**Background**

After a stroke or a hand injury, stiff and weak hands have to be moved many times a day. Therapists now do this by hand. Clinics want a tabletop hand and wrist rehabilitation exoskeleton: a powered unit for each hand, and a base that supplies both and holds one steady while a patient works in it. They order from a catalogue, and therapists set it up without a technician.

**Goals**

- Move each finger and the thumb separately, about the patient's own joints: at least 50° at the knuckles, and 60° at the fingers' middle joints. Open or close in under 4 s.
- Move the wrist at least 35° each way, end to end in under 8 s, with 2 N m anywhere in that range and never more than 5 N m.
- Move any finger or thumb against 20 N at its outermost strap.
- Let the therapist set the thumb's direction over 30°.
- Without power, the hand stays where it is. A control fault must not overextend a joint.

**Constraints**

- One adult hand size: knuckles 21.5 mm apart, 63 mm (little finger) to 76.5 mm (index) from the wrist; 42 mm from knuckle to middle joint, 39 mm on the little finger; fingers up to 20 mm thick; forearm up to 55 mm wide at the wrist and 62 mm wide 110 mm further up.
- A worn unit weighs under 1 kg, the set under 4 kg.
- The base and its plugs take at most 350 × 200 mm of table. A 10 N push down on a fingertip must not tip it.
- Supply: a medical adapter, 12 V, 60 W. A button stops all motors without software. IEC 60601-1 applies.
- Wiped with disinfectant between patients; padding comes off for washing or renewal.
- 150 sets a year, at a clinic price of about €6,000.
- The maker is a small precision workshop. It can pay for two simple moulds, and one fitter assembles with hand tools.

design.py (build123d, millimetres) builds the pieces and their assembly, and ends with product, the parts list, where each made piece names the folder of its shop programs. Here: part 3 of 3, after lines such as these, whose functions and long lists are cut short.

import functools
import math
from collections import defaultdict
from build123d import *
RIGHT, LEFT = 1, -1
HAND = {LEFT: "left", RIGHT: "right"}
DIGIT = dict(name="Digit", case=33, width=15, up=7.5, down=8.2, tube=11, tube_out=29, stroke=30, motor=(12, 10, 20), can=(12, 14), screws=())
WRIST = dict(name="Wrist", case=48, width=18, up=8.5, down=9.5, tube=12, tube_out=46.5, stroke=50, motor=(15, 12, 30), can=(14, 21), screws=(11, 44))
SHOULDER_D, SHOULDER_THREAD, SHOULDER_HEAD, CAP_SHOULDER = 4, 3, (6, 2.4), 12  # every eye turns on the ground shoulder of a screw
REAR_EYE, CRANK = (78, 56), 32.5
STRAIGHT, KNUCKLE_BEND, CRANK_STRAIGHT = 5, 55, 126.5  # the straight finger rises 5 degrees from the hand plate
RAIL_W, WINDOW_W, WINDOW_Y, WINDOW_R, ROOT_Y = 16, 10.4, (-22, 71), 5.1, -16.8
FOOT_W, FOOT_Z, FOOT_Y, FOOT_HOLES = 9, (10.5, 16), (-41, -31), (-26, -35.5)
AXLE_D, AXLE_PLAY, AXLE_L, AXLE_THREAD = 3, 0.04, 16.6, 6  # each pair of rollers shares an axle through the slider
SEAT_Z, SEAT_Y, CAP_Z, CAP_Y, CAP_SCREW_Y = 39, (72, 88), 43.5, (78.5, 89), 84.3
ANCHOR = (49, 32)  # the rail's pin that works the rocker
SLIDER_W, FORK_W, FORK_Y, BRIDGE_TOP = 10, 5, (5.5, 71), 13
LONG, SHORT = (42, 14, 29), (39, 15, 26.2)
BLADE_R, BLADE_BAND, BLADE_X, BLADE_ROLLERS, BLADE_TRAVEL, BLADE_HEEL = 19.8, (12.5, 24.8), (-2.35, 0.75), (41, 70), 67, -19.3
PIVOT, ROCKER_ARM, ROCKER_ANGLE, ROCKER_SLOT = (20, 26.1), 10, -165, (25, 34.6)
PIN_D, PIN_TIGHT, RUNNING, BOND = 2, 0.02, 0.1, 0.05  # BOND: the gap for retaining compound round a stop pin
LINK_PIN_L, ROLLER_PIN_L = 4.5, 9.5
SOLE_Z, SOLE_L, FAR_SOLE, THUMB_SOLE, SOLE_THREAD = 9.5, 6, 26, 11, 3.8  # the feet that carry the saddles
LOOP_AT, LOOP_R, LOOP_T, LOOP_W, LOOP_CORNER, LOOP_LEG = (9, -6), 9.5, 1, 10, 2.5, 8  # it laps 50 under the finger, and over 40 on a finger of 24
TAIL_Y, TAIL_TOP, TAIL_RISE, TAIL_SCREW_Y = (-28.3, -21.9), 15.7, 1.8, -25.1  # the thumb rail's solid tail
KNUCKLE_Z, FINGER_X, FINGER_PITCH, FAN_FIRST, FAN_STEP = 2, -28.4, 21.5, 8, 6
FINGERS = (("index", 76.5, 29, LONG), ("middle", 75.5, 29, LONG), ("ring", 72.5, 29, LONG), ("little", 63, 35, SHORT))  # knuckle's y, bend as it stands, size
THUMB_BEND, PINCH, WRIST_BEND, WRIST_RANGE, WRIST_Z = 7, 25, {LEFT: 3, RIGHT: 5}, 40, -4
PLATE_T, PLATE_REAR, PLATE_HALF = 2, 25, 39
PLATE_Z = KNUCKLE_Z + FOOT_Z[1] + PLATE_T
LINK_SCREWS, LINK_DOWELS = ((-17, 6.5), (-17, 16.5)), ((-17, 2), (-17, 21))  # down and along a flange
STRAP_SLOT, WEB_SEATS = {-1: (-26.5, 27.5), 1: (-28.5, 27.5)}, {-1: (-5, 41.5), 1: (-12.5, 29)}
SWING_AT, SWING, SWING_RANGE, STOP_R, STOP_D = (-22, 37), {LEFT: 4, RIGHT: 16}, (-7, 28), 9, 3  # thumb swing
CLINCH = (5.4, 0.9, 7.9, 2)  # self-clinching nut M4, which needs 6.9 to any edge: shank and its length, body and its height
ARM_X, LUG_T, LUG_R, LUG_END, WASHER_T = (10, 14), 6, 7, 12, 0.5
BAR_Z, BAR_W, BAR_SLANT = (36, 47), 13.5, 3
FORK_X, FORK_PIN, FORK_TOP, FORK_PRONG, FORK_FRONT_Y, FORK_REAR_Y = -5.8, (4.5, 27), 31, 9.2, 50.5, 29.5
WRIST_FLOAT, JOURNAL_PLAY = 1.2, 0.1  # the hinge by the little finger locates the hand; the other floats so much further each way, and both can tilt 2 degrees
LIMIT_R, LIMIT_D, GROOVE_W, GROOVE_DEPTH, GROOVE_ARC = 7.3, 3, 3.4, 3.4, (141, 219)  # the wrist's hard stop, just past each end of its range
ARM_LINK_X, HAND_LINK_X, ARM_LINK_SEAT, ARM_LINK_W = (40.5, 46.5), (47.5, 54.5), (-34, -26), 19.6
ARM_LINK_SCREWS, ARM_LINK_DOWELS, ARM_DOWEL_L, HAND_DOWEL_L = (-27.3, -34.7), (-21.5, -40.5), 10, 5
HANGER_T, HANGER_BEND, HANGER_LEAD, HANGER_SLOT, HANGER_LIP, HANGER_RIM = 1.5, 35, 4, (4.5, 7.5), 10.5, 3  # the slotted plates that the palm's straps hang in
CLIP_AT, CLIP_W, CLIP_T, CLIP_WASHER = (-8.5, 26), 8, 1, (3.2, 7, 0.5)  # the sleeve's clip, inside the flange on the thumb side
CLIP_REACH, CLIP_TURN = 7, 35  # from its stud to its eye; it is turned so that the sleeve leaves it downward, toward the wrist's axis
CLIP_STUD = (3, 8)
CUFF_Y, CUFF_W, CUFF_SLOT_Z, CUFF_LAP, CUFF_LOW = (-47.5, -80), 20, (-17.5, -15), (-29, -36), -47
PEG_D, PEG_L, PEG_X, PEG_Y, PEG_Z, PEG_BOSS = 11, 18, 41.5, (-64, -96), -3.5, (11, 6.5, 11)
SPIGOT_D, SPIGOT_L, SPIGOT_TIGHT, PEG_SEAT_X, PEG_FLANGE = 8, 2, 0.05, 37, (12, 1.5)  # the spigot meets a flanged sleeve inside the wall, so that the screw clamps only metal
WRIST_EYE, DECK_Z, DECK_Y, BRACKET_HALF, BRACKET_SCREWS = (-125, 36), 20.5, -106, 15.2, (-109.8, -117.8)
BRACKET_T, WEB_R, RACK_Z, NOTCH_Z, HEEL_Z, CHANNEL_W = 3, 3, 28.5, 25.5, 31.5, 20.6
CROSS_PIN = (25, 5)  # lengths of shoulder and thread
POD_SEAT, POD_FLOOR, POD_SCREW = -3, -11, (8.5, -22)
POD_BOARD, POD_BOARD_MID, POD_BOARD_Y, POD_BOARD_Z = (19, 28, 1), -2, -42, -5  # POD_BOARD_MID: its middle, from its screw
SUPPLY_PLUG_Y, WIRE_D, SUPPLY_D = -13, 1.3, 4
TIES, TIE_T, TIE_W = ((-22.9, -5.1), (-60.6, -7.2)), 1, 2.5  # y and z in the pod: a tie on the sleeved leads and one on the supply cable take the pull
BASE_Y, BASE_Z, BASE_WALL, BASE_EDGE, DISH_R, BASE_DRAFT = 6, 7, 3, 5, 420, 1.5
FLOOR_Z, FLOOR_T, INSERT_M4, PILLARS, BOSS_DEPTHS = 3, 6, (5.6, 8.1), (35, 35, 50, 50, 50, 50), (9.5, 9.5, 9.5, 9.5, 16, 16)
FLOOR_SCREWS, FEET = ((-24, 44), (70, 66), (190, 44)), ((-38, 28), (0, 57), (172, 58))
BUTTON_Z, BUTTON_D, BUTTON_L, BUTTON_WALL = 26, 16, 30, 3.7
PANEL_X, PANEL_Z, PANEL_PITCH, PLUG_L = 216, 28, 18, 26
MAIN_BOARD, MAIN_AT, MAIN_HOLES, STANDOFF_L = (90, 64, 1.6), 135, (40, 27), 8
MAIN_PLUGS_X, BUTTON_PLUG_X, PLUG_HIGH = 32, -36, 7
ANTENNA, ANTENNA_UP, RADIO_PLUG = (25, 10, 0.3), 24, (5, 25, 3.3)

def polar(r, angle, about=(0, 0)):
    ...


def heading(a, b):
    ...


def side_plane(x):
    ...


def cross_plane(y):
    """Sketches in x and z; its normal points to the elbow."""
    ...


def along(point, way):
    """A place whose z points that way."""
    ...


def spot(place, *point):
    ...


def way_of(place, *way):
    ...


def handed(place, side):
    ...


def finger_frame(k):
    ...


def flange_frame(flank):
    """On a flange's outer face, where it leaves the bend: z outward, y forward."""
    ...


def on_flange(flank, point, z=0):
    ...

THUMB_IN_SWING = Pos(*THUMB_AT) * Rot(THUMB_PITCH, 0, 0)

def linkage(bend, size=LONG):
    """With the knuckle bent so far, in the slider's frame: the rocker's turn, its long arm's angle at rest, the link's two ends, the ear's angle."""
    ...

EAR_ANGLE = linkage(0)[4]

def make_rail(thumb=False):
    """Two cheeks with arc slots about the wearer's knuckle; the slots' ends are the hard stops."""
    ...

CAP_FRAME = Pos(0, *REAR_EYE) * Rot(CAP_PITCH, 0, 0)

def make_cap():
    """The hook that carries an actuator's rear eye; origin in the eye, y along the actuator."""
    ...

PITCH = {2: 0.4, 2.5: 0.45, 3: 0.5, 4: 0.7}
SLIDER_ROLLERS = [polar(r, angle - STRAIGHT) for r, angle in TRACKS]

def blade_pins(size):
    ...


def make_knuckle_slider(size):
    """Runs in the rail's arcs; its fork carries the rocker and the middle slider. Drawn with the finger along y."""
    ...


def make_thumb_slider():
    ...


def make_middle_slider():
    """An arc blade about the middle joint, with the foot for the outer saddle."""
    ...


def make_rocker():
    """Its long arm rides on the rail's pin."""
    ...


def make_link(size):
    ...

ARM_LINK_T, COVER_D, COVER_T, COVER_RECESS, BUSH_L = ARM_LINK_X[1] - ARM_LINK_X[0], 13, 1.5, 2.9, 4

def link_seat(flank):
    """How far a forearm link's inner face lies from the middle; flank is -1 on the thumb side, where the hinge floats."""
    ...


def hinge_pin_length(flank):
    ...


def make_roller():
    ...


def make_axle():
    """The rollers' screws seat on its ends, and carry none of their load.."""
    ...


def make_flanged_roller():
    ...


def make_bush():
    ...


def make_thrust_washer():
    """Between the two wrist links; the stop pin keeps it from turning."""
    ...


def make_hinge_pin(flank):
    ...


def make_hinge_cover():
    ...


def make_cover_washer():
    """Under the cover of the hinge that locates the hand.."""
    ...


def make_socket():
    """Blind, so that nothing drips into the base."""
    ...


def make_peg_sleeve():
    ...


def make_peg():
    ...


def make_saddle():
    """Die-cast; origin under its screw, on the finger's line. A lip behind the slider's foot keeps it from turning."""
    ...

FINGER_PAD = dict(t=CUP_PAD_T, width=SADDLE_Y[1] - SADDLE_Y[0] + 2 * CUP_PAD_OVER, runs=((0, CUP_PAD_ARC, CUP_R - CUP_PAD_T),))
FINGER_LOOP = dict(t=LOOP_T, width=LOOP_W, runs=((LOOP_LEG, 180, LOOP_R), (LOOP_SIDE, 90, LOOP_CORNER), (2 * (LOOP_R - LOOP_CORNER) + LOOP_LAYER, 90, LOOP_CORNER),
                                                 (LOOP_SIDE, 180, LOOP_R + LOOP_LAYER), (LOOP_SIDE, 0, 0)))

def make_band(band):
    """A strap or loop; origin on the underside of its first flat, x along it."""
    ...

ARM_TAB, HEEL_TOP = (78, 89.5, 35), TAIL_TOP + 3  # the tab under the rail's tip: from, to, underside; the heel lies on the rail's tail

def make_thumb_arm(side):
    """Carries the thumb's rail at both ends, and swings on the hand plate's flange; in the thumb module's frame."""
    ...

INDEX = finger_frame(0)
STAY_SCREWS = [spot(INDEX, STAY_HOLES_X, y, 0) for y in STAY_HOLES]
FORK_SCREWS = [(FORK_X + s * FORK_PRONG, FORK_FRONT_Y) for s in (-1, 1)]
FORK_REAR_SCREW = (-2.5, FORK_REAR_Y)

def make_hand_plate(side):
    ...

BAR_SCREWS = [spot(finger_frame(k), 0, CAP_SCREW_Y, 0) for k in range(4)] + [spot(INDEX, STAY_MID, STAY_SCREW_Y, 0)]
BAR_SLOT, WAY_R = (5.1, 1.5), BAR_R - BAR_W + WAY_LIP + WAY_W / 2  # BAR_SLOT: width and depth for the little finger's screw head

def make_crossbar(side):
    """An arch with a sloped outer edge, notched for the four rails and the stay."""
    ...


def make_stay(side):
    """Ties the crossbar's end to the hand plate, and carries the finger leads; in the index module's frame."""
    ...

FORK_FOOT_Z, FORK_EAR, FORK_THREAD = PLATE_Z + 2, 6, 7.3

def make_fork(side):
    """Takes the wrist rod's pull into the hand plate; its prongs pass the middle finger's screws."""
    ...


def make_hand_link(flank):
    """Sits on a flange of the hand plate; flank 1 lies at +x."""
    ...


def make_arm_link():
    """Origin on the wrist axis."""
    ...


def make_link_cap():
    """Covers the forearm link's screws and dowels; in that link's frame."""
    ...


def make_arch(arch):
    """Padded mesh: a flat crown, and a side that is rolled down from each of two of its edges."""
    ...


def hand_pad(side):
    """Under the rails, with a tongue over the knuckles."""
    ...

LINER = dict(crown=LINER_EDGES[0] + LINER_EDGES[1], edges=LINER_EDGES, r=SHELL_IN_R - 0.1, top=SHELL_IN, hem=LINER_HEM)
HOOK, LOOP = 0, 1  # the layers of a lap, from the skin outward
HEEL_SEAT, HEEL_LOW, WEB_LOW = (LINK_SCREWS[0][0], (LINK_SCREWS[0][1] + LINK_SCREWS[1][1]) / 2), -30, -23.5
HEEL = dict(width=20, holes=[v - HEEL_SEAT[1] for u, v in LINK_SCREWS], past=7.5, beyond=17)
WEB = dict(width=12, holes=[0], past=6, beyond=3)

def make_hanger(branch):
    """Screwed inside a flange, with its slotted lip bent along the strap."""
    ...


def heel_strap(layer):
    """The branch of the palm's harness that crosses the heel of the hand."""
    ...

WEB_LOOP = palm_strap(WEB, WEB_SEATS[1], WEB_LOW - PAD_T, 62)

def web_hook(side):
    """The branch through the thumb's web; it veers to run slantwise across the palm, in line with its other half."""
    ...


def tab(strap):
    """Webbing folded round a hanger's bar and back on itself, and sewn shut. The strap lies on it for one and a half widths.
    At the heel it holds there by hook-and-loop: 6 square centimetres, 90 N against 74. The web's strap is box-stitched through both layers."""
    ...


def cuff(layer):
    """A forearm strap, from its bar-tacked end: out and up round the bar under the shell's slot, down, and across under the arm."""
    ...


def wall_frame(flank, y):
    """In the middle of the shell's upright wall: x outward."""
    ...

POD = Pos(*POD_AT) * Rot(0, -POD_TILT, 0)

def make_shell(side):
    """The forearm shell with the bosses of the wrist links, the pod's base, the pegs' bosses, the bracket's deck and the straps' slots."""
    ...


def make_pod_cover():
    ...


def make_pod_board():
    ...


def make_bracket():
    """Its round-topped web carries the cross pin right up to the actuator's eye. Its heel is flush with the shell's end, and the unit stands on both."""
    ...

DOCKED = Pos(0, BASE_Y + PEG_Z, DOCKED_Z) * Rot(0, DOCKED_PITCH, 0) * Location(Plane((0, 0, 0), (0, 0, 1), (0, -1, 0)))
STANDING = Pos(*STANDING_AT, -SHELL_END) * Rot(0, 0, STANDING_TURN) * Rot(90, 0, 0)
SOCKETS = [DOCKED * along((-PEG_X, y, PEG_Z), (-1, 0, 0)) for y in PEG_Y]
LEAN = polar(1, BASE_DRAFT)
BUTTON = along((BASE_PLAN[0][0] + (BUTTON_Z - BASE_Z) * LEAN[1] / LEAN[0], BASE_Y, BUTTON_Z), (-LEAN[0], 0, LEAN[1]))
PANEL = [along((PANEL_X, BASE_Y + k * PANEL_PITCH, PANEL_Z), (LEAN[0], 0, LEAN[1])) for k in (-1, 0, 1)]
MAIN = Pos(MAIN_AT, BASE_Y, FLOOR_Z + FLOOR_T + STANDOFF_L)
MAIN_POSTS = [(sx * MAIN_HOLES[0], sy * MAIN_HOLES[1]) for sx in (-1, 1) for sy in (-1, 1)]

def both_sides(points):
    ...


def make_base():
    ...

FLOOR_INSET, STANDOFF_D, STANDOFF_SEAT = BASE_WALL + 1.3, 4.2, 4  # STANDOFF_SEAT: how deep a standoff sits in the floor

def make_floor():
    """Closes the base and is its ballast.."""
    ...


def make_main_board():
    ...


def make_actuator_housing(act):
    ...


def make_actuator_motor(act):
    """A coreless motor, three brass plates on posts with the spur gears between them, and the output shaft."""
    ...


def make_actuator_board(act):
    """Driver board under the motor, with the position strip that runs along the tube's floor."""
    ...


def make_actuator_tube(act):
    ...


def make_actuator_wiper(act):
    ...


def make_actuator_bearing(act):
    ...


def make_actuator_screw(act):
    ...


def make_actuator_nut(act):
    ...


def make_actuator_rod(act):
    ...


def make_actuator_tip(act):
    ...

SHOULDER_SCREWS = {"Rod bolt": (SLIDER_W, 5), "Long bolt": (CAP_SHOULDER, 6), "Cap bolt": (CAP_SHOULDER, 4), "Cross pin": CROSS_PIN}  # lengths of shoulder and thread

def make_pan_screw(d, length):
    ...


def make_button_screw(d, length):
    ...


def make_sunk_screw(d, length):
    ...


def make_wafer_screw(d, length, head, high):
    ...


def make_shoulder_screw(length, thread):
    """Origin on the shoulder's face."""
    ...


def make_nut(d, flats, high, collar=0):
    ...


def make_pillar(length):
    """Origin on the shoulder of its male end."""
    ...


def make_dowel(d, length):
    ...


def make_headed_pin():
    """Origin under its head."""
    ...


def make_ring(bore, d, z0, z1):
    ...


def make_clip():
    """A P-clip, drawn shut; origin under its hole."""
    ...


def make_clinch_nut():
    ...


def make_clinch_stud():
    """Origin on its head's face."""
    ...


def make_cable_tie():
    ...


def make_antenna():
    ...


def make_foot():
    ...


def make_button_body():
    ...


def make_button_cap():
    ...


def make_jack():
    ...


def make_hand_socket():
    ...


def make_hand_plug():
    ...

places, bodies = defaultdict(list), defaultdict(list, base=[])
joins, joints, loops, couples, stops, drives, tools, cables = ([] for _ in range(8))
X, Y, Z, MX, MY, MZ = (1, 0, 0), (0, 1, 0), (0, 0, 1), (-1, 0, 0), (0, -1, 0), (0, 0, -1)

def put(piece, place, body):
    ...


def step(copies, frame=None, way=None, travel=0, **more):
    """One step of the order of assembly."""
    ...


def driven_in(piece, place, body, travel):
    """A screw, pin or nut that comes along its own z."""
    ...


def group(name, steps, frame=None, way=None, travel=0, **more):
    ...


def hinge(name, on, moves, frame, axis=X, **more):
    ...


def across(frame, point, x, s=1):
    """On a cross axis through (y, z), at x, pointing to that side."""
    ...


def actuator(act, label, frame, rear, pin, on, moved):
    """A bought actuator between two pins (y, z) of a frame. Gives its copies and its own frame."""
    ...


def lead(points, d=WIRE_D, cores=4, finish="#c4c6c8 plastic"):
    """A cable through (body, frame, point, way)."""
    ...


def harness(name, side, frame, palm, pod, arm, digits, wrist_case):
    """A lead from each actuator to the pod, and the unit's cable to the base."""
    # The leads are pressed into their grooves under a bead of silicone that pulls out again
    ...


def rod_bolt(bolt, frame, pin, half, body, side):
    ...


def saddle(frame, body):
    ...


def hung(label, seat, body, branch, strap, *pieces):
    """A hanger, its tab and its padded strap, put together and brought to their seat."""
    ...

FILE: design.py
def digit(label, frame, on, bend, side, size=None):
    """A finger module of that size, or the thumb's, built aside. Gives its steps, its actuator's frame and its rail."""
    near, thumb = f"{label} knuckle slider", size is None
    rail = put("Thumb rail" if thumb else "Finger rail", frame, on)
    first = frame * Rot(STRAIGHT - bend, 0, 0)
    slider = put({None: "Thumb slider", LONG: "Knuckle slider", SHORT: "Short knuckle slider"}[size], first, near)
    hinge(f"{label} knuckle", on, near, frame, MX, range=[-bend, KNUCKLE_BEND - bend], after={f"{HAND[side]} wrist": 0})
    steps = [step(rail)]
    if thumb:
        steps.append(step(slider, frame, Z, 45))
        seats = [(first * Pos(0, THUMB_SOLE, 0), near)]
    else:
        turn, _, tip, ear, ear_angle = linkage(bend, size)
        far, rocking, linking = f"{label} middle slider", f"{label} rocker", f"{label} link"
        second, lever = first * Pos(0, size[0], 0) * Rot(ear_angle - EAR_ANGLE, 0, 0), first * Pos(0, *PIVOT) * Rot(turn, 0, 0)
        blade, rocker = put("Middle slider", second, far), put("Rocker", lever, rocking)
        link = put("Coupling link" if size == LONG else "Short coupling link", first * Pos(BLADE_X[1] + 0.1, *tip) * Rot(heading(tip, ear), 0, 0) * Location(Plane.YZ), linking)
        pins = [put("Link pin", across(first, point, -LINK_PIN_L / 2), body) for point, body in ((ear, far), (tip, rocking))]
        rollers = [put("Flanged roller", across(first, point, 2.4, -1), near) for point in (PIVOT, *blade_pins(size))]
        axles = [put("Roller pin", across(first, PIVOT, -ROLLER_PIN_L / 2), near),
                 *[put("Headed roller pin", across(first, point, side * SLIDER_W / 2, side), near) for point in blade_pins(size)]]
        anchor = put("Anchor pin", across(frame, ANCHOR, -RAIL_W / 2), on)
        joins.extend([[pins[0], blade, "press"], [pins[1], rocker, "press"], [anchor, rail, "press"], *[[axle, slider, "press"] for axle in axles]])
        hinge(f"{label} middle joint", near, far, second, MX)
        hinge(f"{label} rocker pivot", near, rocking, lever)
        hinge(f"{label} link pivot", rocking, linking, first * Pos(0, *tip))
        loops.append({"between": [linking, far], "at": spot(first, 0, *ear), "axis": way_of(frame, *X)})
        loops.append({"type": "slot", "between": [rocking, on], "at": spot(frame, 0, *ANCHOR), "axis": way_of(frame, *X), "along": way_of(lever, 0, *polar(1, linkage(0)[1]))})
        inner = [step(blade), step(pins[0], frame, X, 8), step(link, frame, X, 8),
                 *group(f"{label} rocker set", [step(rocker), step(pins[1], frame, X, 8)], frame, MX, 8), step(rollers, frame, X, 8)]
        dropped = [way_of(first, *move) for move in ((0, 0, 12), (0, -6, 0), (0, 0, 33))]  # the foot passes behind the fork's end
        steps += group(f"{label} sliders", [step(slider), *group(f"{label} linkage", inner, path=dropped), step(axles, frame, (side, 0, 0), 14)], frame, MZ, 45)
        steps.append(step(anchor, frame, X, 18))
        seats = [(first * Pos(0, size[1], 0), near), (second * Pos(0, FAR_SOLE, 0) * Rot(0, 0, 180), far)]
    steps.append(step([put("Roller axle", across(first, point, -AXLE_L / 2), near) for point in SLIDER_ROLLERS], frame, X, 18))
    for s in (1, -1):
        steps.append(step([put("Track roller", across(first, point, s * (SLIDER_W / 2 + 0.05), s), near) for point in SLIDER_ROLLERS], frame, (s, 0, 0), 6))
        steps.append(step([put("Roller screw", across(first, point, s * AXLE_L / 2, s), near) for point in SLIDER_ROLLERS], frame, (s, 0, 0), 10))
    pin = polar(CRANK, CRANK_STRAIGHT - bend)
    parts, case = actuator(DIGIT, label, frame, REAR_EYE, pin, on, near)
    steps += [step(parts.values(), frame, Z, 30), *rod_bolt("Rod bolt", frame, pin, SLIDER_W / 2, near, side)]
    steps.append(step(put("Actuator cap", frame * CAP_FRAME, on), frame, Y, 16))
    steps.append(driven_in("Cap bolt" if thumb else "Long bolt", across(frame, REAR_EYE, RAIL_W / 2 - CAP_SHOULDER), on, 20)[1])
    steps += [] if thumb else [driven_in("Thin nut M3", across(frame, REAR_EYE, -RAIL_W / 2, -1), on, 6)[1]]
    threading = []
    for seat, body in seats:
        fitting, fabrics, shell = saddle(seat, body)
        steps, threading = steps + fitting, threading + fabrics
    # At full bend the lever is 25, and the rollers take a fifth: 80 N gives 1.6 N m, and 100 N for a moment 2. The thumb's current is set for 50 and 65 N.
    # 32,000 rpm, 75:1 and a lead of 2 give 14.2 mm/s unloaded and 10.9 at rated torque (0.28 A); 20 degrees a second take 10.8.
    rated, peak = (1, 1.3) if thumb else (1.5, 2)
    drives.append({"joint": f"{label} knuckle", "by": [parts["housing"], parts["rod"]], "rated": rated, "peak": peak, "speed": 20})
    tools.append({"on": shell, "at": spot(seat, 0, *LOOP_AT), "payload_kg": 0.3})
    return steps + threading, case, rail

def unit(side, frame):
    """One exoskeleton. Gives the steps that build it."""
    name, Name = HAND[side], HAND[side].capitalize()
    arm, hand, swing = "left forearm" if side == LEFT else "base", f"{name} hand", f"{name} thumb arm"
    flexed = WRIST_BEND[side]
    axis = frame * Pos(0, 0, WRIST_Z)
    palm = axis * Rot(-flexed, 0, 0) * Pos(0, 0, -WRIST_Z)
    at = lambda parent, place: parent * handed(place, side)
    out = (side, 0, 0)

    # hand plate, fork, and on each flange a link and half of the palm's harness
    plate = put(f"{Name} hand plate", palm, hand)
    clinch, pressed = driven_in("Clinch nut", at(palm, on_flange(-1, SWING_AT, -PLATE_T)) * Rot(180, 0, 0), hand, 6)
    stud, clinched = driven_in("Clinch stud", at(palm, on_flange(-1, CLIP_AT)), hand, 10)
    joins.extend([copy, plate, "press"] for copy in (clinch, stud))
    steps = [step(plate), pressed, clinched, step(put(f"{Name} wrist fork", palm, hand), palm, Z, 15)]
    steps += [driven_in("Fork screw", at(palm, Pos(*p, FORK_FOOT_Z)), hand, 15)[1] for p in FORK_SCREWS]
    steps.append(driven_in("Screw M3x8", at(palm, along((*FORK_REAR_SCREW, PLATE_Z - PLATE_T), MZ)), hand, 12)[1])
    halves = ((-side, "hook"), (side, "loop"))
    for flank, half in halves:
        link = put("Hand link A" if flank > 0 else "Hand link B", palm, hand)
        seat = across(palm, (0, WRIST_Z), flank * HAND_LINK_X[0], flank)
        bush = put("Wrist bush", seat, hand)
        dowels = [put("Hand link dowel", palm * on_flange(flank, p, -PLATE_T), hand) for p in LINK_DOWELS]
        joins.extend([[bush, link, "press"], *[[dowel, plate, "press"] for dowel in dowels]])
        outward = palm * flange_frame(flank)
        steps += [step(dowels, outward, Z, 8), *group(f"{name} hand link {flank}", [step(link), step(bush, seat, MZ, 10)], outward, Z, 20)]
        inside = lambda point: palm * on_flange(flank, point, -PLATE_T) * Rot(180, 0, 90 - 90 * flank)
        heel, web, hook = inside(HEEL_SEAT), inside(WEB_SEATS[flank * side]), half == "hook"
        steps += hung(f"{name} heel {half}", heel, hand, HEEL, heel_strap(HOOK if hook else LOOP), "Heel hanger", f"Palm {half} tab", f"Palm {half} strap")
        steps += [driven_in("Screw M3x8", heel * Pos(0, y, HANGER_T), hand, 14)[1] for y in HEEL["holes"]]
        steps += hung(f"{name} web {half}", web, hand, WEB, web_hook(side) if hook else WEB_LOOP, "Web hanger", f"Web {half} tab", f"{Name} web hook strap" if hook else "Web loop strap")
        steps += [driven_in("Screw M3x6", palm * on_flange(flank, WEB_SEATS[flank * side]), hand, 10)[1], driven_in("Thin nut M3", web * Pos(0, 0, HANGER_T), hand, 6)[1]]
        if hook:
            clip = inside(CLIP_AT) * Rot(0, 0, side * CLIP_TURN)
            steps += [driven_in(piece, clip * Pos(0, 0, z), hand, 8)[1] for piece, z in (("Sleeve clip", 0), ("Washer M3", 2 * CLIP_T), ("Thin nut M3", 2 * CLIP_T + CLIP_WASHER[2]))]

    # fingers, stay and crossbar
    cases = []
    for k, (finger, _, bend, size) in enumerate(FINGERS):
        module = at(palm, finger_frame(k))
        built, case, rail = digit(f"{name} {finger}", module, hand, bend, side, size)
        steps += group(f"{name} {finger} module", built, module, Y, 60)
        steps.append(step([put("Rail screw", module * Pos(0, y, PLATE_Z - KNUCKLE_Z), hand) for y in FOOT_HOLES], palm, Z, 15))
        cases.append((f"{name} {finger} actuator", case, hand, module))
    beside = at(palm, INDEX)
    steps.append(step(put(f"{Name} side stay", beside, hand), beside, Y, 30))
    steps.append(step([put("Stay screw", at(palm, Pos(p.X, p.Y, PLATE_Z)), hand) for p in STAY_SCREWS], palm, Z, 12))
    steps.append(step(put(f"{Name} crossbar", palm, hand), path=[way_of(palm, 0, 0, -12), way_of(palm, 0, 40, 0)]))
    screws = (*[("Crossbar screw", 0)] * 3, ("Slot screw", BAR_SLOT[1]), ("Stay end screw", 0))
    steps.append(step([put(screw, at(palm, along((p.X, p.Y, BAR_Z[0] + sunk), MZ)), hand) for (screw, sunk), p in zip(screws, BAR_SCREWS)], palm, MZ, 16))

    # thumb
    pivot = at(palm, on_flange(-1, SWING_AT) * Rot(0, 0, SWING[side]))
    module = pivot * handed(THUMB_IN_SWING, side)
    built, case, rail = digit(f"{name} thumb", module, swing, THUMB_BEND, side)
    cases.append((f"{name} thumb actuator", case, swing, module))
    carrier = put(f"{Name} thumb arm", module, swing)
    stop = put("Swing stop pin", pivot * Pos(side * STOP_R, 0, -PLATE_T), swing)
    joins.append([stop, carrier, "glue"])
    built += [step(carrier, module, out, 30), step(stop, pivot, MZ, 10),
              driven_in("Thumb rail screw", module * Pos(0, TAIL_SCREW_Y, HEEL_TOP), swing, 8)[1],
              driven_in("Cap screw", module * along((0, CAP_SCREW_Y, ARM_TAB[2]), MZ), swing, 15)[1]]
    washer, pressed = driven_in("Friction washer", pivot, hand, 8)
    steps += [pressed, *group(f"{name} thumb module", built, pivot, Z, 60), driven_in("Screw M4x12", pivot * Pos(0, 0, WASHER_T + LUG_T), hand, 18)[1]]
    # Set with a hex key: at 2 N m the bolt's friction holds 3.8 N m, against 0.8 from the stalled thumb
    ends = [end - SWING[side] for end in SWING_RANGE]
    hinge(f"{name} thumb swing", hand, swing, pivot, (0, 0, side), range=ends, holds_by=[washer, carrier])
    stops.extend({"joint": f"{name} thumb swing", "at": end, "between": [stop, plate]} for end in ends)
    pad = put(f"{Name} hand pad", palm, hand)
    joins.extend([pad, f"Finger rail-{len(places['Finger rail']) - k}", "glue"] for k in (1, 2))  # self-adhesive hook-and-loop tape, so that it comes off for washing
    steps.append(step(pad, in_place="tied"))

    # forearm shell with pegs, bracket and pod
    shell = put(f"{Name} forearm shell", frame, arm)
    forearm = [step(shell)]
    for y in PEG_Y:
        peg = put("Docking peg", at(frame, along((PEG_X + PEG_L, y, PEG_Z), MX)), arm)
        inner = at(frame, along((PEG_SEAT_X - PEG_FLANGE[1], y, PEG_Z), X))
        top_hat = put("Peg sleeve", inner, arm)
        joins.extend([[peg, shell, "press"], [top_hat, shell, "press"]])
        forearm += [step(peg, frame, out, 10), step(top_hat, inner, MZ, 8), driven_in("Peg screw", inner * Rot(180, 0, 0), arm, 16)[1]]
    inserts = [put("Insert M3", frame * Pos(0, y, DECK_Z), arm) for y in BRACKET_SCREWS]
    forearm.append(step(inserts, frame, Z, 8))
    for flank in (1, -1):
        inserts += [put("Insert M3", across(axis, (y, 0), flank * link_seat(flank * side), flank), arm) for y in ARM_LINK_SCREWS]
        forearm.append(step(inserts[-2:], frame, (flank, 0, 0), 8))
    joins.extend([insert, shell, "press"] for insert in inserts)  # knurled and melted in
    forearm += [step(put("Wrist bracket", frame, arm), frame, Z, 20),
                step([put("Bracket screw", frame * Pos(0, y, DECK_Z + BRACKET_T), arm) for y in BRACKET_SCREWS], frame, Z, 22)]
    pod = at(frame, POD)
    board = pod * Pos(0, POD_BOARD_Y, POD_BOARD_Z)
    forearm += [step(put("Pod board", board, arm), pod, Z, 12), driven_in("Pod screw", board * Pos(0, 0, POD_BOARD[2]), arm, 12)[1]]

    # wrist: the hand comes with both hinges made up, and is dowelled and screwed to the shell from outside
    fixing = []
    for flank in (1, -1):
        floats, length = flank != side, hinge_pin_length(flank * side)
        turn = axis * Rot(0, 90 - 90 * flank, 0) * Pos(-WRIST_FLOAT * floats, 0, 0)
        seat = turn * Location(side_plane(ARM_LINK_X[0]))
        link, pin, limit = put("Forearm link", turn, arm), put("Floating wrist pin" if floats else "Wrist pin", seat, arm), put("Wrist stop pin", seat * Pos(-LIMIT_R, 0, 0), arm)
        dowels, cap = [put("Forearm link dowel", seat * Pos(y, 0, ARM_LINK_T - ARM_DOWEL_L), arm) for y in ARM_LINK_DOWELS], put("Link cap", turn, arm)
        joins.extend([[pin, link, "press"], [limit, link, "glue"], [cap, link, "glue"], *[[dowel, link, "press"] for dowel in dowels]])
        parts = [step(link), step(pin, seat, MZ, 18), step(limit, seat, MZ, 14), driven_in("Thrust washer", seat * Pos(0, 0, ARM_LINK_T), arm, 10)[1]]
        steps += group(f"{name} forearm link {flank}", parts, seat, MZ, 10)
        steps += [] if floats else [driven_in("Cover washer", seat * Pos(0, 0, length - WRIST_FLOAT), arm, 8)[1]]
        steps += [driven_in("Wrist pin cover", seat * Pos(0, 0, length), arm, 8)[1], driven_in("Screw M3x8", seat * Pos(0, 0, length + COVER_T), arm, 12)[1]]
        fixing += [step(dowels, seat, Z, 12), step([put("Screw M3x10", seat * Pos(y, 0, ARM_LINK_T), arm) for y in ARM_LINK_SCREWS], seat, Z, 14), step(cap, seat, Z, 6)]
    wrist = group(f"{name} hand set", steps, frame, Y, 40) + fixing
    hinge(f"{name} wrist", arm, hand, axis, MX, range=[-WRIST_RANGE - flexed, WRIST_RANGE - flexed])
    pin = tuple(spot(frame.inverse() * palm, 0, *FORK_PIN))[1:]
    parts, case = actuator(WRIST, f"{name} wrist", frame, WRIST_EYE, pin, arm, hand)
    # 120 N on a lever of 23 to 31: 2.8 N m at full flexion, 3.7 with the wrist straight, less friction. The driver's current limit keeps it to that force.
    # 24,000 rpm, 75:1 and a lead of 2 give 10.7 mm/s unloaded and 9.1 at rated torque (0.22 A); 15 degrees a second take 8.1.
    drives.append({"joint": f"{name} wrist", "by": [parts["housing"], parts["rod"]], "rated": 2, "peak": 3, "speed": 15})
    ties = [put("Cable tie", pod * Location(cross_plane(0)) * Pos(0, z, -y), arm) for y, z in TIES]
    wrist += [step(parts.values(), frame, Z, 30), *rod_bolt("Long bolt", frame, pin, FORK_EAR, hand, side),
              driven_in("Cross pin", across(frame, WRIST_EYE, BRACKET_HALF - CROSS_PIN[0]), arm, 40)[1],
              step(ties, in_place="tied"), step(put("Pod cover", pod, arm), pod, Z, 15),
              step([put("Pod screw", pod * Pos(s * POD_SCREW[0], POD_SCREW[1], -1.6), arm) for s in (1, -1)], pod, Z, 12)]
    liner = put("Forearm liner", frame, arm)
    joins.append([liner, shell, "glue"])  # self-adhesive hook-and-loop tape, so that it comes off for washing; it carries no strap
    cuffs = [put(f"Forearm {half} strap", frame * wall_frame(flank, y) * Location(Plane((0.05, 0, CUFF_LAP[1]), Z, MX)), arm) for flank, half in halves for y in CUFF_Y]
    joins.extend([strap, shell, "sew"] for strap in cuffs)  # each is folded round the bar under its slot and bar-tacked to itself
    wrist += [step(liner, in_place="tied"), *[step(strap, in_place="threaded") for strap in cuffs]]
    harness(name, side, frame, palm, pod, arm, cases, case)
    return forearm + wrist, shell


def station():
    """The base with its electrics. Gives its steps and the dock's sockets."""
    world = Location()
    housing = put("Base housing", world, "base")
    sockets = [put("Dock socket", place, "base") for place in SOCKETS]
    bosses = [along((*p, FLOOR_Z + FLOOR_T), MZ) for p in both_sides(FLOOR_SCREWS)]
    inserts = [put("Insert M4", place * Pos(0, 0, -length), "base") for place, length in zip(bosses, PILLARS)]
    pillars = [put(f"Pillar {length}", place * Pos(0, 0, -length), "base") for place, length in zip(bosses, PILLARS)]
    wall = Location(Plane(spot(PANEL[1], 0, 0, -BASE_WALL) + Vector(-LEAN[1], 0, LEAN[0]) * ANTENNA_UP, Y, way_of(PANEL[1], *MZ)))
    antenna = put("Antenna", wall, "base")
    joins.extend([[antenna, housing, "glue"], *[[socket, housing, "press"] for socket in sockets]])
    joins.extend([insert, housing, "press"] for insert in inserts)  # knurled and melted in
    steps = [step(housing), step(sockets, SOCKETS[0], MZ, 25), step(inserts, world, MZ, 60), step(antenna, wall, Z, 10),
             step([put("Stop button", BUTTON, "base"), put("Stop button cap", BUTTON, "base")], BUTTON, Z, 35),
             driven_in("Button nut", BUTTON * along((0, 0, -BUTTON_WALL), MZ), "base", 30)[1]]
    for place, piece, nut in zip(PANEL, ("Hand socket", "Supply jack", "Hand socket"), ("Socket nut", "Jack nut", "Socket nut")):
        steps += [driven_in(piece, place, "base", 25)[1], driven_in(nut, place * along((0, 0, -BASE_WALL), MZ), "base", 16)[1]]
    steps.append(step(pillars, world, MZ, 50))
    floor = put("Ballast plate", world, "base")
    posts = [put("Standoff", MAIN * Pos(*p, -STANDOFF_L - STANDOFF_SEAT), "base") for p in MAIN_POSTS]
    joins.extend([post, floor, "press"] for post in posts)
    steps += group("floor", [step(floor), step(posts, world, MZ, 15), step(put("Main board", MAIN, "base"), world, Z, 15),
                             step([put("Screw M3x6", MAIN * Pos(*p, MAIN_BOARD[2]), "base") for p in MAIN_POSTS], world, Z, 12)], world, MZ, 40)
    steps.append(step([put("Floor screw", place * Pos(0, 0, FLOOR_T), "base") for place in bosses], world, MZ, 12))
    feet = [put("Foot", Pos(*p, FLOOR_Z), "base") for p in both_sides(FEET)]
    joins.extend([foot, floor, "glue"] for foot in feet)
    top = MAIN_BOARD[2] + PLUG_HIGH
    wires = [(PANEL[1 + s], 14, 0, MAIN_PLUGS_X, s * PANEL_PITCH, SUPPLY_D, 4, "black plastic") for s in (-1, 1)]
    wires += [(place, back, 2 * s, x, 2 * s, 1.8, 1, finish) for place, back, x in ((PANEL[1], 13, MAIN_PLUGS_X), (BUTTON, BUTTON_L, BUTTON_PLUG_X))
              for s, finish in ((1, "red plastic"), (-1, "black plastic"))]
    for place, back, aside, x, y, d, cores, finish in wires:
        inward = tuple(way_of(place, *MZ))
        lead([("base", world, spot(place, 0, 0, -back) + (0, aside, 0), inward), ("base", MAIN, (x - 12 * inward[0], y, top + 12), inward), ("base", MAIN, (x, y, top), MZ)], d, cores, finish)
    lead([("base", wall, (0, 0, ANTENNA[2]), Z), ("base", MAIN, (RADIO_PLUG[0] + 20, RADIO_PLUG[1], 28), MX), ("base", MAIN * Pos(0, 0, MAIN_BOARD[2]), RADIO_PLUG, MZ)], 1.1, 2, "black plastic")
    return steps + [step(feet, world, MZ, 8)], sockets


order, dock_sockets = station()
left_steps, left_shell = unit(LEFT, DOCKED)
right_steps, right_shell = unit(RIGHT, STANDING)
order += group("left unit", left_steps, SOCKETS[0], MZ, 40) + group("right unit", right_steps, Location(), MY, 200)
joints.insert(0, {"name": "dock", "type": "slide", "on": "base", "moves": "left forearm", "at": SOCKETS[0].position, "axis": way_of(SOCKETS[0], *MZ), "range": [0, PEG_L], "lifts_off": True})
stops.append({"joint": "dock", "at": 0, "between": [left_shell, dock_sockets[0]]})
for place in (PANEL[0], PANEL[2]):
    plug, plugged = driven_in("Hand plug", place, "base", 15)
    order.append(plugged)
    joins.append([plug, f"Hand socket-{len(places['Hand plug'])}", "press"])  # a push-pull latch


def copies(name, piece):
    return [place * piece for place in places[name]]


if __name__ == "__main__":
    assembly = Compound(children=[
        *copies("Base housing", make_base()),  # Base housing
        *copies("Ballast plate", make_floor()),  # Ballast plate
        *copies("Dock socket", make_socket()),  # Dock socket
        *copies("Main board", make_main_board()),  # Main board
        *copies("Left forearm shell", make_shell(LEFT)),  # Left forearm shell
        *copies("Left hand plate", make_hand_plate(LEFT)),  # Left hand plate
        *copies("Left crossbar", make_crossbar(LEFT)),  # Left crossbar
        *copies("Left wrist fork", make_fork(LEFT)),  # Left wrist fork
        *copies("Left thumb arm", make_thumb_arm(LEFT)),  # Left thumb arm
        *copies("Left side stay", make_stay(LEFT)),  # Left side stay
        *copies("Left hand pad", make_arch(hand_pad(LEFT))),  # Left hand pad
        *copies("Left web hook strap", make_band(web_hook(LEFT))),  # Left web hook strap
        *copies("Right forearm shell", make_shell(RIGHT)),  # Right forearm shell
        *copies("Right hand plate", make_hand_plate(RIGHT)),  # Right hand plate
        *copies("Right crossbar", make_crossbar(RIGHT)),  # Right crossbar
        *copies("Right wrist fork", make_fork(RIGHT)),  # Right wrist fork
        *copies("Right thumb arm", make_thumb_arm(RIGHT)),  # Right thumb arm
        *copies("Right side stay", make_stay(RIGHT)),  # Right side stay
        *copies("Right hand pad", make_arch(hand_pad(RIGHT))),  # Right hand pad
        *copies("Right web hook strap", make_band(web_hook(RIGHT))),  # Right web hook strap
        *copies("Pod cover", make_pod_cover()),  # Pod cover
        *copies("Pod board", make_pod_board()),  # Pod board
        *copies("Docking peg", make_peg()),  # Docking peg
        *copies("Peg sleeve", make_peg_sleeve()),  # Peg sleeve
        *copies("Wrist bracket", make_bracket()),  # Wrist bracket
        *copies("Forearm link", make_arm_link()),  # Forearm link
        *copies("Link cap", make_link_cap()),  # Link cap
        *copies("Hand link A", make_hand_link(1)),  # Hand link A
        *copies("Hand link B", make_hand_link(-1)),  # Hand link B
        *copies("Wrist bush", make_bush()),  # Wrist bush
        *copies("Thrust washer", make_thrust_washer()),  # Thrust washer
        *copies("Wrist pin", make_hinge_pin(1)),  # Wrist pin
        *copies("Floating wrist pin", make_hinge_pin(-1)),  # Floating wrist pin
        *copies("Cover washer", make_cover_washer()),  # Cover washer
        *copies("Wrist pin cover", make_hinge_cover()),  # Wrist pin cover
        *copies("Finger rail", make_rail()),  # Finger rail
        *copies("Thumb rail", make_rail(thumb=True)),  # Thumb rail
        *copies("Actuator cap", make_cap()),  # Actuator cap
        *copies("Knuckle slider", make_knuckle_slider(LONG)),  # Knuckle slider
        *copies("Short knuckle slider", make_knuckle_slider(SHORT)),  # Short knuckle slider
        *copies("Thumb slider", make_thumb_slider()),  # Thumb slider
        *copies("Middle slider", make_middle_slider()),  # Middle slider
        *copies("Rocker", make_rocker()),  # Rocker
        *copies("Coupling link", make_link(LONG)),  # Coupling link
        *copies("Short coupling link", make_link(SHORT)),  # Short coupling link
        *copies("Track roller", make_roller()),  # Track roller
        *copies("Roller axle", make_axle()),  # Roller axle
        *copies("Flanged roller", make_flanged_roller()),  # Flanged roller
        *copies("Loop saddle", make_saddle()),  # Loop saddle
        *copies("Finger loop", make_band(FINGER_LOOP)),  # Finger loop
        *copies("Finger pad", make_band(FINGER_PAD)),  # Finger pad
        *copies("Heel hanger", make_hanger(HEEL)),  # Heel hanger
        *copies("Web hanger", make_hanger(WEB)),  # Web hanger
        *copies("Palm hook tab", make_band(tab(heel_strap(HOOK)))),  # Palm hook tab
        *copies("Palm loop tab", make_band(tab(heel_strap(LOOP)))),  # Palm loop tab
        *copies("Web hook tab", make_band(tab(web_hook(RIGHT)))),  # Web hook tab
        *copies("Web loop tab", make_band(tab(WEB_LOOP))),  # Web loop tab
        *copies("Palm hook strap", make_band(heel_strap(HOOK))),  # Palm hook strap
        *copies("Palm loop strap", make_band(heel_strap(LOOP))),  # Palm loop strap
        *copies("Web loop strap", make_band(WEB_LOOP)),  # Web loop strap
        *copies("Forearm hook strap", make_band(cuff(HOOK))),  # Forearm hook strap
        *copies("Forearm loop strap", make_band(cuff(LOOP))),  # Forearm loop strap
        *copies("Forearm liner", make_arch(LINER)),  # Forearm liner
        *copies("Digit actuator housing", make_actuator_housing(DIGIT)),  # Digit actuator housing
        *copies("Digit actuator gearmotor", make_actuator_motor(DIGIT)),  # Digit actuator gearmotor
        *copies("Digit actuator board", make_actuator_board(DIGIT)),  # Digit actuator board
        *copies("Digit actuator tube", make_actuator_tube(DIGIT)),  # Digit actuator tube
        *copies("Digit actuator wiper", make_actuator_wiper(DIGIT)),  # Digit actuator wiper
        *copies("Digit actuator bearing", make_actuator_bearing(DIGIT)),  # Digit actuator bearing
        *copies("Digit actuator screw", make_actuator_screw(DIGIT)),  # Digit actuator screw
        *copies("Digit actuator nut", make_actuator_nut(DIGIT)),  # Digit actuator nut
        *copies("Digit actuator rod", make_actuator_rod(DIGIT)),  # Digit actuator rod
        *copies("Digit actuator tip", make_actuator_tip(DIGIT)),  # Digit actuator tip
        *copies("Wrist actuator housing", make_actuator_housing(WRIST)),  # Wrist actuator housing
        *copies("Wrist actuator gearmotor", make_actuator_motor(WRIST)),  # Wrist actuator gearmotor
        *copies("Wrist actuator board", make_actuator_board(WRIST)),  # Wrist actuator board
        *copies("Wrist actuator tube", make_actuator_tube(WRIST)),  # Wrist actuator tube
        *copies("Wrist actuator wiper", make_actuator_wiper(WRIST)),  # Wrist actuator wiper
        *copies("Wrist actuator bearing", make_actuator_bearing(WRIST)),  # Wrist actuator bearing
        *copies("Wrist actuator screw", make_actuator_screw(WRIST)),  # Wrist actuator screw
        *copies("Wrist actuator nut", make_actuator_nut(WRIST)),  # Wrist actuator nut
        *copies("Wrist actuator rod", make_actuator_rod(WRIST)),  # Wrist actuator rod
        *copies("Wrist actuator tip", make_actuator_tip(WRIST)),  # Wrist actuator tip
        *copies("Rod bolt", make_shoulder_screw(*SHOULDER_SCREWS["Rod bolt"])),  # Rod bolt
        *copies("Long bolt", make_shoulder_screw(*SHOULDER_SCREWS["Long bolt"])),  # Long bolt
        *copies("Cap bolt", make_shoulder_screw(*SHOULDER_SCREWS["Cap bolt"])),  # Cap bolt
        *copies("Cross pin", make_shoulder_screw(*SHOULDER_SCREWS["Cross pin"])),  # Cross pin
        *copies("Rail screw", make_pan_screw(3, 6)),  # Rail screw
        *copies("Washer M3", make_ring(*CLIP_WASHER[:2], 0, CLIP_WASHER[2])),  # Washer M3
        *copies("Screw M3x6", make_button_screw(3, 6)),  # Screw M3x6
        *copies("Screw M3x8", make_button_screw(3, 8)),  # Screw M3x8
        *copies("Screw M3x10", make_button_screw(3, 10)),  # Screw M3x10
        *copies("Fork screw", make_pan_screw(2, 4)),  # Fork screw
        *copies("Stay screw", make_pan_screw(2, 6)),  # Stay screw
        *copies("Cap screw", make_sunk_screw(2.5, 12)),  # Cap screw
        *copies("Crossbar screw", make_sunk_screw(2.5, 14)),  # Crossbar screw
        *copies("Slot screw", make_button_screw(2.5, 12)),  # Slot screw
        *copies("Stay end screw", make_sunk_screw(2.5, 8)),  # Stay end screw
        *copies("Saddle screw", make_sunk_screw(2, 5)),  # Saddle screw
        *copies("Thumb rail screw", make_button_screw(2.5, 6)),  # Thumb rail screw
        *copies("Screw M4x12", make_button_screw(4, 12)),  # Screw M4x12
        *copies("Peg screw", make_sunk_screw(4, 12)),  # Peg screw
        *copies("Bracket screw", make_sunk_screw(3, 8)),  # Bracket screw
        *copies("Floor screw", make_sunk_screw(4, 12)),  # Floor screw
        *copies("Pod screw", make_pan_screw(2.2, 6.5)),  # Pod screw
        *copies("Lock nut M3", make_nut(3, 5.5, 2.4, 1.6)),  # Lock nut M3
        *copies("Thin nut M3", make_nut(3, 5.5, 1.5)),  # Thin nut M3
        *copies("Clinch nut", make_clinch_nut()),  # Clinch nut
        *copies("Clinch stud", make_clinch_stud()),  # Clinch stud
        *copies("Link pin", make_dowel(PIN_D + PIN_TIGHT, LINK_PIN_L)),  # Link pin
        *copies("Roller pin", make_dowel(PIN_D + PIN_TIGHT, ROLLER_PIN_L)),  # Roller pin
        *copies("Headed roller pin", make_headed_pin()),  # Headed roller pin
        *copies("Anchor pin", make_dowel(PIN_D + PIN_TIGHT, RAIL_W)),  # Anchor pin
        *copies("Hand link dowel", make_dowel(PIN_D, HAND_DOWEL_L)),  # Hand link dowel
        *copies("Forearm link dowel", make_dowel(PIN_D, ARM_DOWEL_L)),  # Forearm link dowel
        *copies("Swing stop pin", make_dowel(STOP_D, 8)),  # Swing stop pin
        *copies("Wrist stop pin", make_dowel(LIMIT_D, 10)),  # Wrist stop pin
        *copies("Sleeve clip", make_clip()),  # Sleeve clip
        *copies("Cable tie", make_cable_tie()),  # Cable tie
        *copies("Antenna", make_antenna()),  # Antenna
        *copies("Insert M3", make_ring(3, 4, -4, 0)),  # Insert M3
        *copies("Insert M4", make_ring(4, INSERT_M4[0], -INSERT_M4[1], 0)),  # Insert M4
        *copies("Standoff", make_ring(3, STANDOFF_D, 0, STANDOFF_L + STANDOFF_SEAT)),  # Standoff
        *copies("Foot", make_foot()),  # Foot
        *copies("Supply jack", make_jack()),  # Supply jack
        *copies("Jack nut", make_nut(8, 13, 4)),  # Jack nut
        *copies("Roller screw", make_wafer_screw(2, 5, 5, 1)),  # Roller screw
        *copies("Friction washer", make_ring(4.2, 10, 0, WASHER_T)),  # Friction washer
        *copies("Stop button", make_button_body()),  # Stop button
        *copies("Stop button cap", make_button_cap()),  # Stop button cap
        *copies("Button nut", make_nut(BUTTON_D, 19, 3)),  # Button nut
        *copies("Hand socket", make_hand_socket()),  # Hand socket
        *copies("Socket nut", make_nut(12, 14, 3)),  # Socket nut
        *copies("Hand plug", make_hand_plug()),  # Hand plug
        *copies("Pillar 35", make_pillar(35)),  # Pillar 35
        *copies("Pillar 50", make_pillar(50)),  # Pillar 50
    ])

    ANODISED, POLISHED, STAINLESS = ("aluminium 6061-T6", "aluminium"), ("stainless steel 304", "stainless steel"), ("stainless steel 303", "stainless steel")
    HIGH_STRENGTH, ACETAL, NICKEL_SILVER = ("aluminium 7075-T6", "aluminium"), ("acetal (POM)", "black plastic"), ("nickel silver", "nickel")
    SILVER_NYLON, MESH = ("PA12", "#c9cacd paint"), ("fabric", "black fabric")
    BRONZE, ZINC_STEEL, LAMINATE = ("phosphor bronze", "bronze"), ("mild steel S235", "zinc steel"), ("FR4", "green plastic")
    BUTTON_NAME = "latching stop and power push button, 16 mm, 12 V 5 A"
    ACTUATOR_NAMES = {"Digit": "micro linear actuator 12 V 4 W, 30 mm stroke, 80 N, 14 mm/s, coreless motor of 32,000 rpm and 10 ohm, 75:1 gearbox and lead screw, serial bus with position and current feedback",
                      "Wrist": "micro linear actuator 12 V 8 W, 50 mm stroke, 120 N, 10 mm/s, coreless motor of 24,000 rpm and 8 ohm, 75:1 gearbox and lead screw, serial bus with position and current feedback"}
    # material, finish, grams in a digit's and in a wrist's actuator
    ACTUATOR_PARTS = {"housing": ("PA6-GF30", "black plastic", 4, 7), "gearmotor": ("steel C45", "brass", 9, 22), "board": ("FR4", "green plastic", 1, 1),
                      "tube": ("aluminium 6063-T6", "aluminium", 4.5, 7.5), "wiper": ("acetal (POM)", "black plastic", 0.3, 0.5),
                      "bearing": ("bearing steel 100Cr6", "steel", 0.8, 1), "screw": ("brass C360", "brass", 4, 6), "nut": ("acetal (POM)", "black plastic", 0.5, 0.7),
                      "rod": ("aluminium 6063-T6", "aluminium", 2, 3.3), "tip": ("PA6-GF30", "black plastic", 0.4, 0.4)}

    def made(folder, kind, **more):
        return {"folder": folder, "material": kind[0], "finish": kind[1], **more}

    def standard(name):
        return {"bought": name, "finish": "stainless steel"}

    def bought(name, material, finish, grams, **more):
        return {"bought": name, "material": material, "finish": finish, "grams": grams, **more}

    def thread(d, z0, z1, male=True, pitch=None):
        return {"male": male, "d": d, "pitch": pitch or PITCH[d], "from": [0, 0, z0], "to": [0, 0, z1]}

    def shoulder_screw(length, tip, grams):
        name = f"hardened pan-head shoulder screw M{SHOULDER_THREAD}, ground shoulder {SHOULDER_D} x {length}, thread {tip} long"
        return bought(name, "stainless steel 420", "stainless steel", grams, threads=[thread(SHOULDER_THREAD, 0, -tip)])

    def ground_pin(length, grams, kind="dowel"):
        return bought(f"hardened and ground oversize {kind} pin {PIN_D + PIN_TIGHT} +0.005/0 x {length}", "stainless steel 420", "stainless steel", grams)

    def pose(grip, thumb, left, right, seconds):
        fingers = {f"{hand} {finger} knuckle": 0 if grip is None else grip * KNUCKLE_BEND - bend for hand in HAND.values() for finger, _, bend, _ in FINGERS}
        return {"move": {**fingers, "left thumb knuckle": thumb, "right thumb knuckle": thumb, "left wrist": left, "right wrist": right}, "seconds": seconds}

    product = {
        "name": "Hand and wrist rehabilitation exoskeleton",
        "yearly": 150,
        "pieces": {
            "Base housing": made("base_housing", ("ABS", "#f0f0f2 plastic")),
            "Ballast plate": made("ballast_plate", ZINC_STEEL),
            "Dock socket": made("dock_socket", ("acetal (POM)", "#f0f0f2 plastic")),
            "Main board": made("main_board", LAMINATE),
            "Left forearm shell": made("left_forearm_shell", SILVER_NYLON),
            "Left hand plate": made("left_hand_plate", POLISHED),
            "Left crossbar": made("left_crossbar", ANODISED),
            "Left wrist fork": made("left_wrist_fork", ANODISED),
            "Left thumb arm": made("left_thumb_arm", ANODISED),
            "Left side stay": made("left_side_stay", ANODISED),
            "Left hand pad": made("left_hand_pad", MESH),
            "Left web hook strap": made("left_web_hook_strap", MESH),
            "Right forearm shell": made("right_forearm_shell", SILVER_NYLON),
            "Right hand plate": made("right_hand_plate", POLISHED),
            "Right crossbar": made("right_crossbar", ANODISED),
            "Right wrist fork": made("right_wrist_fork", ANODISED),
            "Right thumb arm": made("right_thumb_arm", ANODISED),
            "Right side stay": made("right_side_stay", ANODISED),
            "Right hand pad": made("right_hand_pad", MESH),

            "Right web hook strap": made("right_web_hook_strap", MESH),
            "Pod cover": made("pod_cover", SILVER_NYLON),
            "Pod board": made("pod_board", LAMINATE),
            "Docking peg": made("docking_peg", ANODISED),
            "Peg sleeve": made("peg_sleeve", STAINLESS),
            "Wrist bracket": made("wrist_bracket", ANODISED),
            "Forearm link": made("forearm_link", ANODISED),
            "Link cap": made("link_cap", SILVER_NYLON),
            "Hand link A": made("hand_link_a", ANODISED),
            "Hand link B": made("hand_link_b", ANODISED),
            "Wrist bush": made("wrist_bush", ACETAL),
            "Thrust washer": made("thrust_washer", ACETAL),
            "Wrist pin": made("wrist_pin", STAINLESS, threads=[thread(3, 0, hinge_pin_length(1), False)]),
            "Floating wrist pin": made("floating_wrist_pin", STAINLESS, threads=[thread(3, 0, hinge_pin_length(-1), False)]),
            "Cover washer": made("cover_washer", ACETAL),
            "Wrist pin cover": made("wrist_pin_cover", STAINLESS),
            "Finger rail": made("finger_rail", HIGH_STRENGTH),
            "Thumb rail": made("thumb_rail", HIGH_STRENGTH),
            "Actuator cap": made("actuator_cap", ANODISED),
            "Knuckle slider": made("knuckle_slider", ANODISED),
            "Short knuckle slider": made("short_knuckle_slider", ANODISED),
            "Thumb slider": made("thumb_slider", ANODISED),
            "Middle slider": made("middle_slider", HIGH_STRENGTH),
            "Rocker": made("rocker", ANODISED),
            "Coupling link": made("coupling_link", NICKEL_SILVER),
            "Short coupling link": made("short_coupling_link", NICKEL_SILVER),
            "Track roller": made("track_roller", BRONZE),
            "Roller axle": made("roller_axle", STAINLESS),
            "Flanged roller": made("flanged_roller", BRONZE),
            "Loop saddle": made("loop_saddle", ("aluminium A380", "aluminium")),
            "Finger loop": made("finger_loop", MESH),
            "Finger pad": made("finger_pad", MESH),
            "Heel hanger": made("heel_hanger", POLISHED),
            "Web hanger": made("web_hanger", POLISHED),
            "Palm hook tab": made("palm_hook_tab", MESH),
            "Palm loop tab": made("palm_loop_tab", MESH),
            "Web hook tab": made("web_hook_tab", MESH),
            "Web loop tab": made("web_loop_tab", MESH),
            "Palm hook strap": made("palm_hook_strap", MESH),
            "Palm loop strap": made("palm_loop_strap", MESH),
            "Web loop strap": made("web_loop_strap", MESH),
            "Forearm hook strap": made("forearm_hook_strap", MESH),
            "Forearm loop strap": made("forearm_loop_strap", MESH),
            "Forearm liner": made("forearm_liner", MESH),
            "Rod bolt": shoulder_screw(*SHOULDER_SCREWS["Rod bolt"], 1.7),
            "Long bolt": shoulder_screw(*SHOULDER_SCREWS["Long bolt"], 1.9),
            "Cap bolt": shoulder_screw(*SHOULDER_SCREWS["Cap bolt"], 1.8),
            "Rail screw": standard("ISO7045 M3x6"),
            "Cross pin": shoulder_screw(*SHOULDER_SCREWS["Cross pin"], 3.1),
            "Washer M3": standard("ISO7089 M3"),
            "Screw M3x6": standard("ISO7380 M3x6"),
            "Screw M3x8": standard("ISO7380 M3x8"),
            "Screw M3x10": standard("ISO7380 M3x10"),
            "Fork screw": standard("ISO7045 M2x4"),
            "Stay screw": standard("ISO7045 M2x6"),
            "Cap screw": standard("ISO10642 M2.5x12"),
            "Crossbar screw": standard("ISO10642 M2.5x14"),
            "Slot screw": standard("ISO7380 M2.5x12"),
            "Stay end screw": standard("ISO10642 M2.5x8"),
            "Saddle screw": standard("ISO10642 M2x5"),
            "Thumb rail screw": standard("ISO7380 M2.5x6"),
            "Screw M4x12": standard("ISO7380 M4x12"),
            "Peg screw": standard("ISO10642 M4x12"),
            "Bracket screw": standard("ISO10642 M3x8"),
            "Floor screw": standard("ISO10642 M4x12"),
            "Pod screw": standard("TAPPING 2.2x6.5"),
            "Lock nut M3": standard("ISO10511 M3"),
            "Thin nut M3": standard("ISO4035 M3"),
            "Clinch nut": bought("self-clinching nut M4 for stainless sheet, type SP, precipitation hardened", "stainless steel 420", "stainless steel", 0.7, threads=[thread(4, -CLINCH[1], CLINCH[3], False)]),
            "Clinch stud": bought("flush-head self-clinching stud M3 x 8 for stainless sheet, type FH4", "stainless steel 420", "stainless steel", 0.4,
                                  threads=[thread(CLIP_STUD[0], -PLATE_T, -CLIP_STUD[1])]),
            "Link pin": ground_pin(LINK_PIN_L, 0.1),
            "Roller pin": ground_pin(ROLLER_PIN_L, 0.25),
            "Headed roller pin": ground_pin(ROLLER_PIN_L, 0.3, "headed dowel"),
            "Anchor pin": ground_pin(RAIL_W, 0.4),
            "Hand link dowel": standard("ISO2338 2x5"),
            "Forearm link dowel": standard("ISO2338 2x10"),
            "Swing stop pin": bought("hardened dowel pin ISO 8734 3 x 8", "stainless steel 420", "stainless steel", 0.45),
            "Wrist stop pin": bought("hardened dowel pin ISO 8734 3 x 10", "stainless steel 420", "stainless steel", 0.55),
            "Sleeve clip": bought("cable P-clip for a bundle of 4, 8 wide, hole 3.2", "PA6", "black plastic", 0.3),
            "Cable tie": bought("cable tie 2.5 x 100, cut short", "PA6", "black plastic", 0.15),
            "Antenna": bought("self-adhesive 2.4 GHz foil antenna 25 x 10 with U.FL lead", "FR4", "black plastic", 0.5),
            "Insert M3": standard("INSERT M3x4"),
            "Insert M4": bought("heat-set threaded insert M4 x 8.1 for a hole of 5.6", "brass C360", "brass", 1, threads=[thread(4, 0, -INSERT_M4[1], False)]),
            "Standoff": standard("STANDOFF M3x12"),
            "Foot": {"bought": "FOOT 12x3"},
            "Supply jack": {"bought": "JACK 5.5x2.1"},
            "Jack nut": standard("ISO4035 M8x1"),
            "Roller screw": bought("wafer-head screw M2 x 5, head 5 x 1, cross recess", "stainless steel 304", "stainless steel", 0.25, threads=[thread(2, 0, -5)]),
            "Friction washer": bought("fibre friction washer 4.2 x 10 x 0.5", "phenolic laminate", "black plastic", 0.1),
            "Stop button": bought(BUTTON_NAME, "PC", "#77797c plastic", 9, threads=[thread(BUTTON_D, 0, -22, pitch=1)]),
            "Stop button cap": bought(BUTTON_NAME, "PC", "#2e2f31 plastic", 1),
            "Button nut": bought("panel nut M16x1", "brass C360", "chrome", 3, threads=[thread(BUTTON_D, 0, 3, False, 1)]),
            "Hand socket": bought("push-pull panel socket, 4 pins, keyed, 5 A", "PPSU", "#77797c plastic", 5, threads=[thread(12, 0, -9, pitch=1)]),
            "Socket nut": bought("panel nut M12x1", "brass C360", "chrome", 1.4, threads=[thread(12, 0, 3, False, 1)]),
            "Hand plug": bought("push-pull plug, 4 pins, keyed, 5 A, with cord grip", "PPSU", "#77797c plastic", 8),
            "Pillar 35": bought("hexagon spacer M4 x 35, male and female", "brass C360", "brass", 11, threads=[thread(4, 0, -6), thread(4, 35, 25, False)]),
            "Pillar 50": bought("hexagon spacer M4 x 50, male and female", "brass C360", "brass", 16, threads=[thread(4, 0, -6), thread(4, 50, 40, False)]),
            **{f"{kind} actuator {part}": bought(name, material, finish, grams[k])
               for k, (kind, name) in enumerate(ACTUATOR_NAMES.items()) for part, (material, finish, *grams) in ACTUATOR_PARTS.items()},
        },
        "bodies": bodies,
        # The linkage's pins are 0.010 to 0.025 tight in their H7 holes. They and the stop pins are set in retaining compound.
        # Machine screws that go into metal pieces have medium thread locker; those in inserts have none.
        # The rollers' bores, the links' eyes and the rockers' bores and slots run in PTFE grease (NSF H1), put in at assembly and renewed at each service.
        "joins": joins,
        "joints": joints,
        "loops": loops,
        "couples": couples,
        "stops": stops,
        # In a fist the thumb comes to lie on the index finger: while that is bent, the controller ends the thumb's stroke at PINCH, or sooner if its current rises.
        "drives": drives,
        "tools": tools,
        # Supply: a medical adapter of 12 V, 60 W on the jack; main board fuse 5 A.
        # Motor rail 12 V, 4.4 A at most: through the latching stop button and the controller's own switch, then for each hand a shunt, a 3 A fuse, its socket and cable (2.2 A).
        # Logic rail 3.3 V, 0.4 A: converter on the main board, ahead of the stop button; it feeds the wireless controller with its foil antenna, the biased RS-485 bus and the shunts' amplifiers.
        # Each actuator has its own H-bridge, position strip and current sensor, and one lead of four cores (12 V, 0 V, bus A, bus B) with its own fuse on the pod board:
        # its driver limits the motor's current, and so the force on the patient, to 0.33 A for a finger and 0.2 A for the thumb (fuses 0.5 A), and to 0.33 A for the wrist (fuse 1 A).
        # The rail and the wrist's branch are sized for 0.65 A at the wrist. Screws and gears hold a hand without power, so there are no brakes.
        "cables": cables,
        "beside": [right_shell],  # set down on its elbow end; either unit fits the dock, and is put there for use
        "order": order,
        "show": [pose(0, 0, 0, 0, 1.2), pose(0, 40, -18, -5, 1), pose(0, 0, -36, -10, 1), pose(1, PINCH - THUMB_BEND, -10, 0, 1.5), pose(0.8, PINCH - THUMB_BEND, 30, 8, 1.3), pose(None, 0, 0, 0, 1)],
        "spec": {"grams": 3650, "volts": 12, "watts": 60,
                 "loads": [{"on": saddle, "newtons": 20, "way": way_of(places["Loop saddle"][k], *MZ)} for k, saddle in ((1, "Loop saddle-2"), (8, "Loop saddle-9"))]},
    }
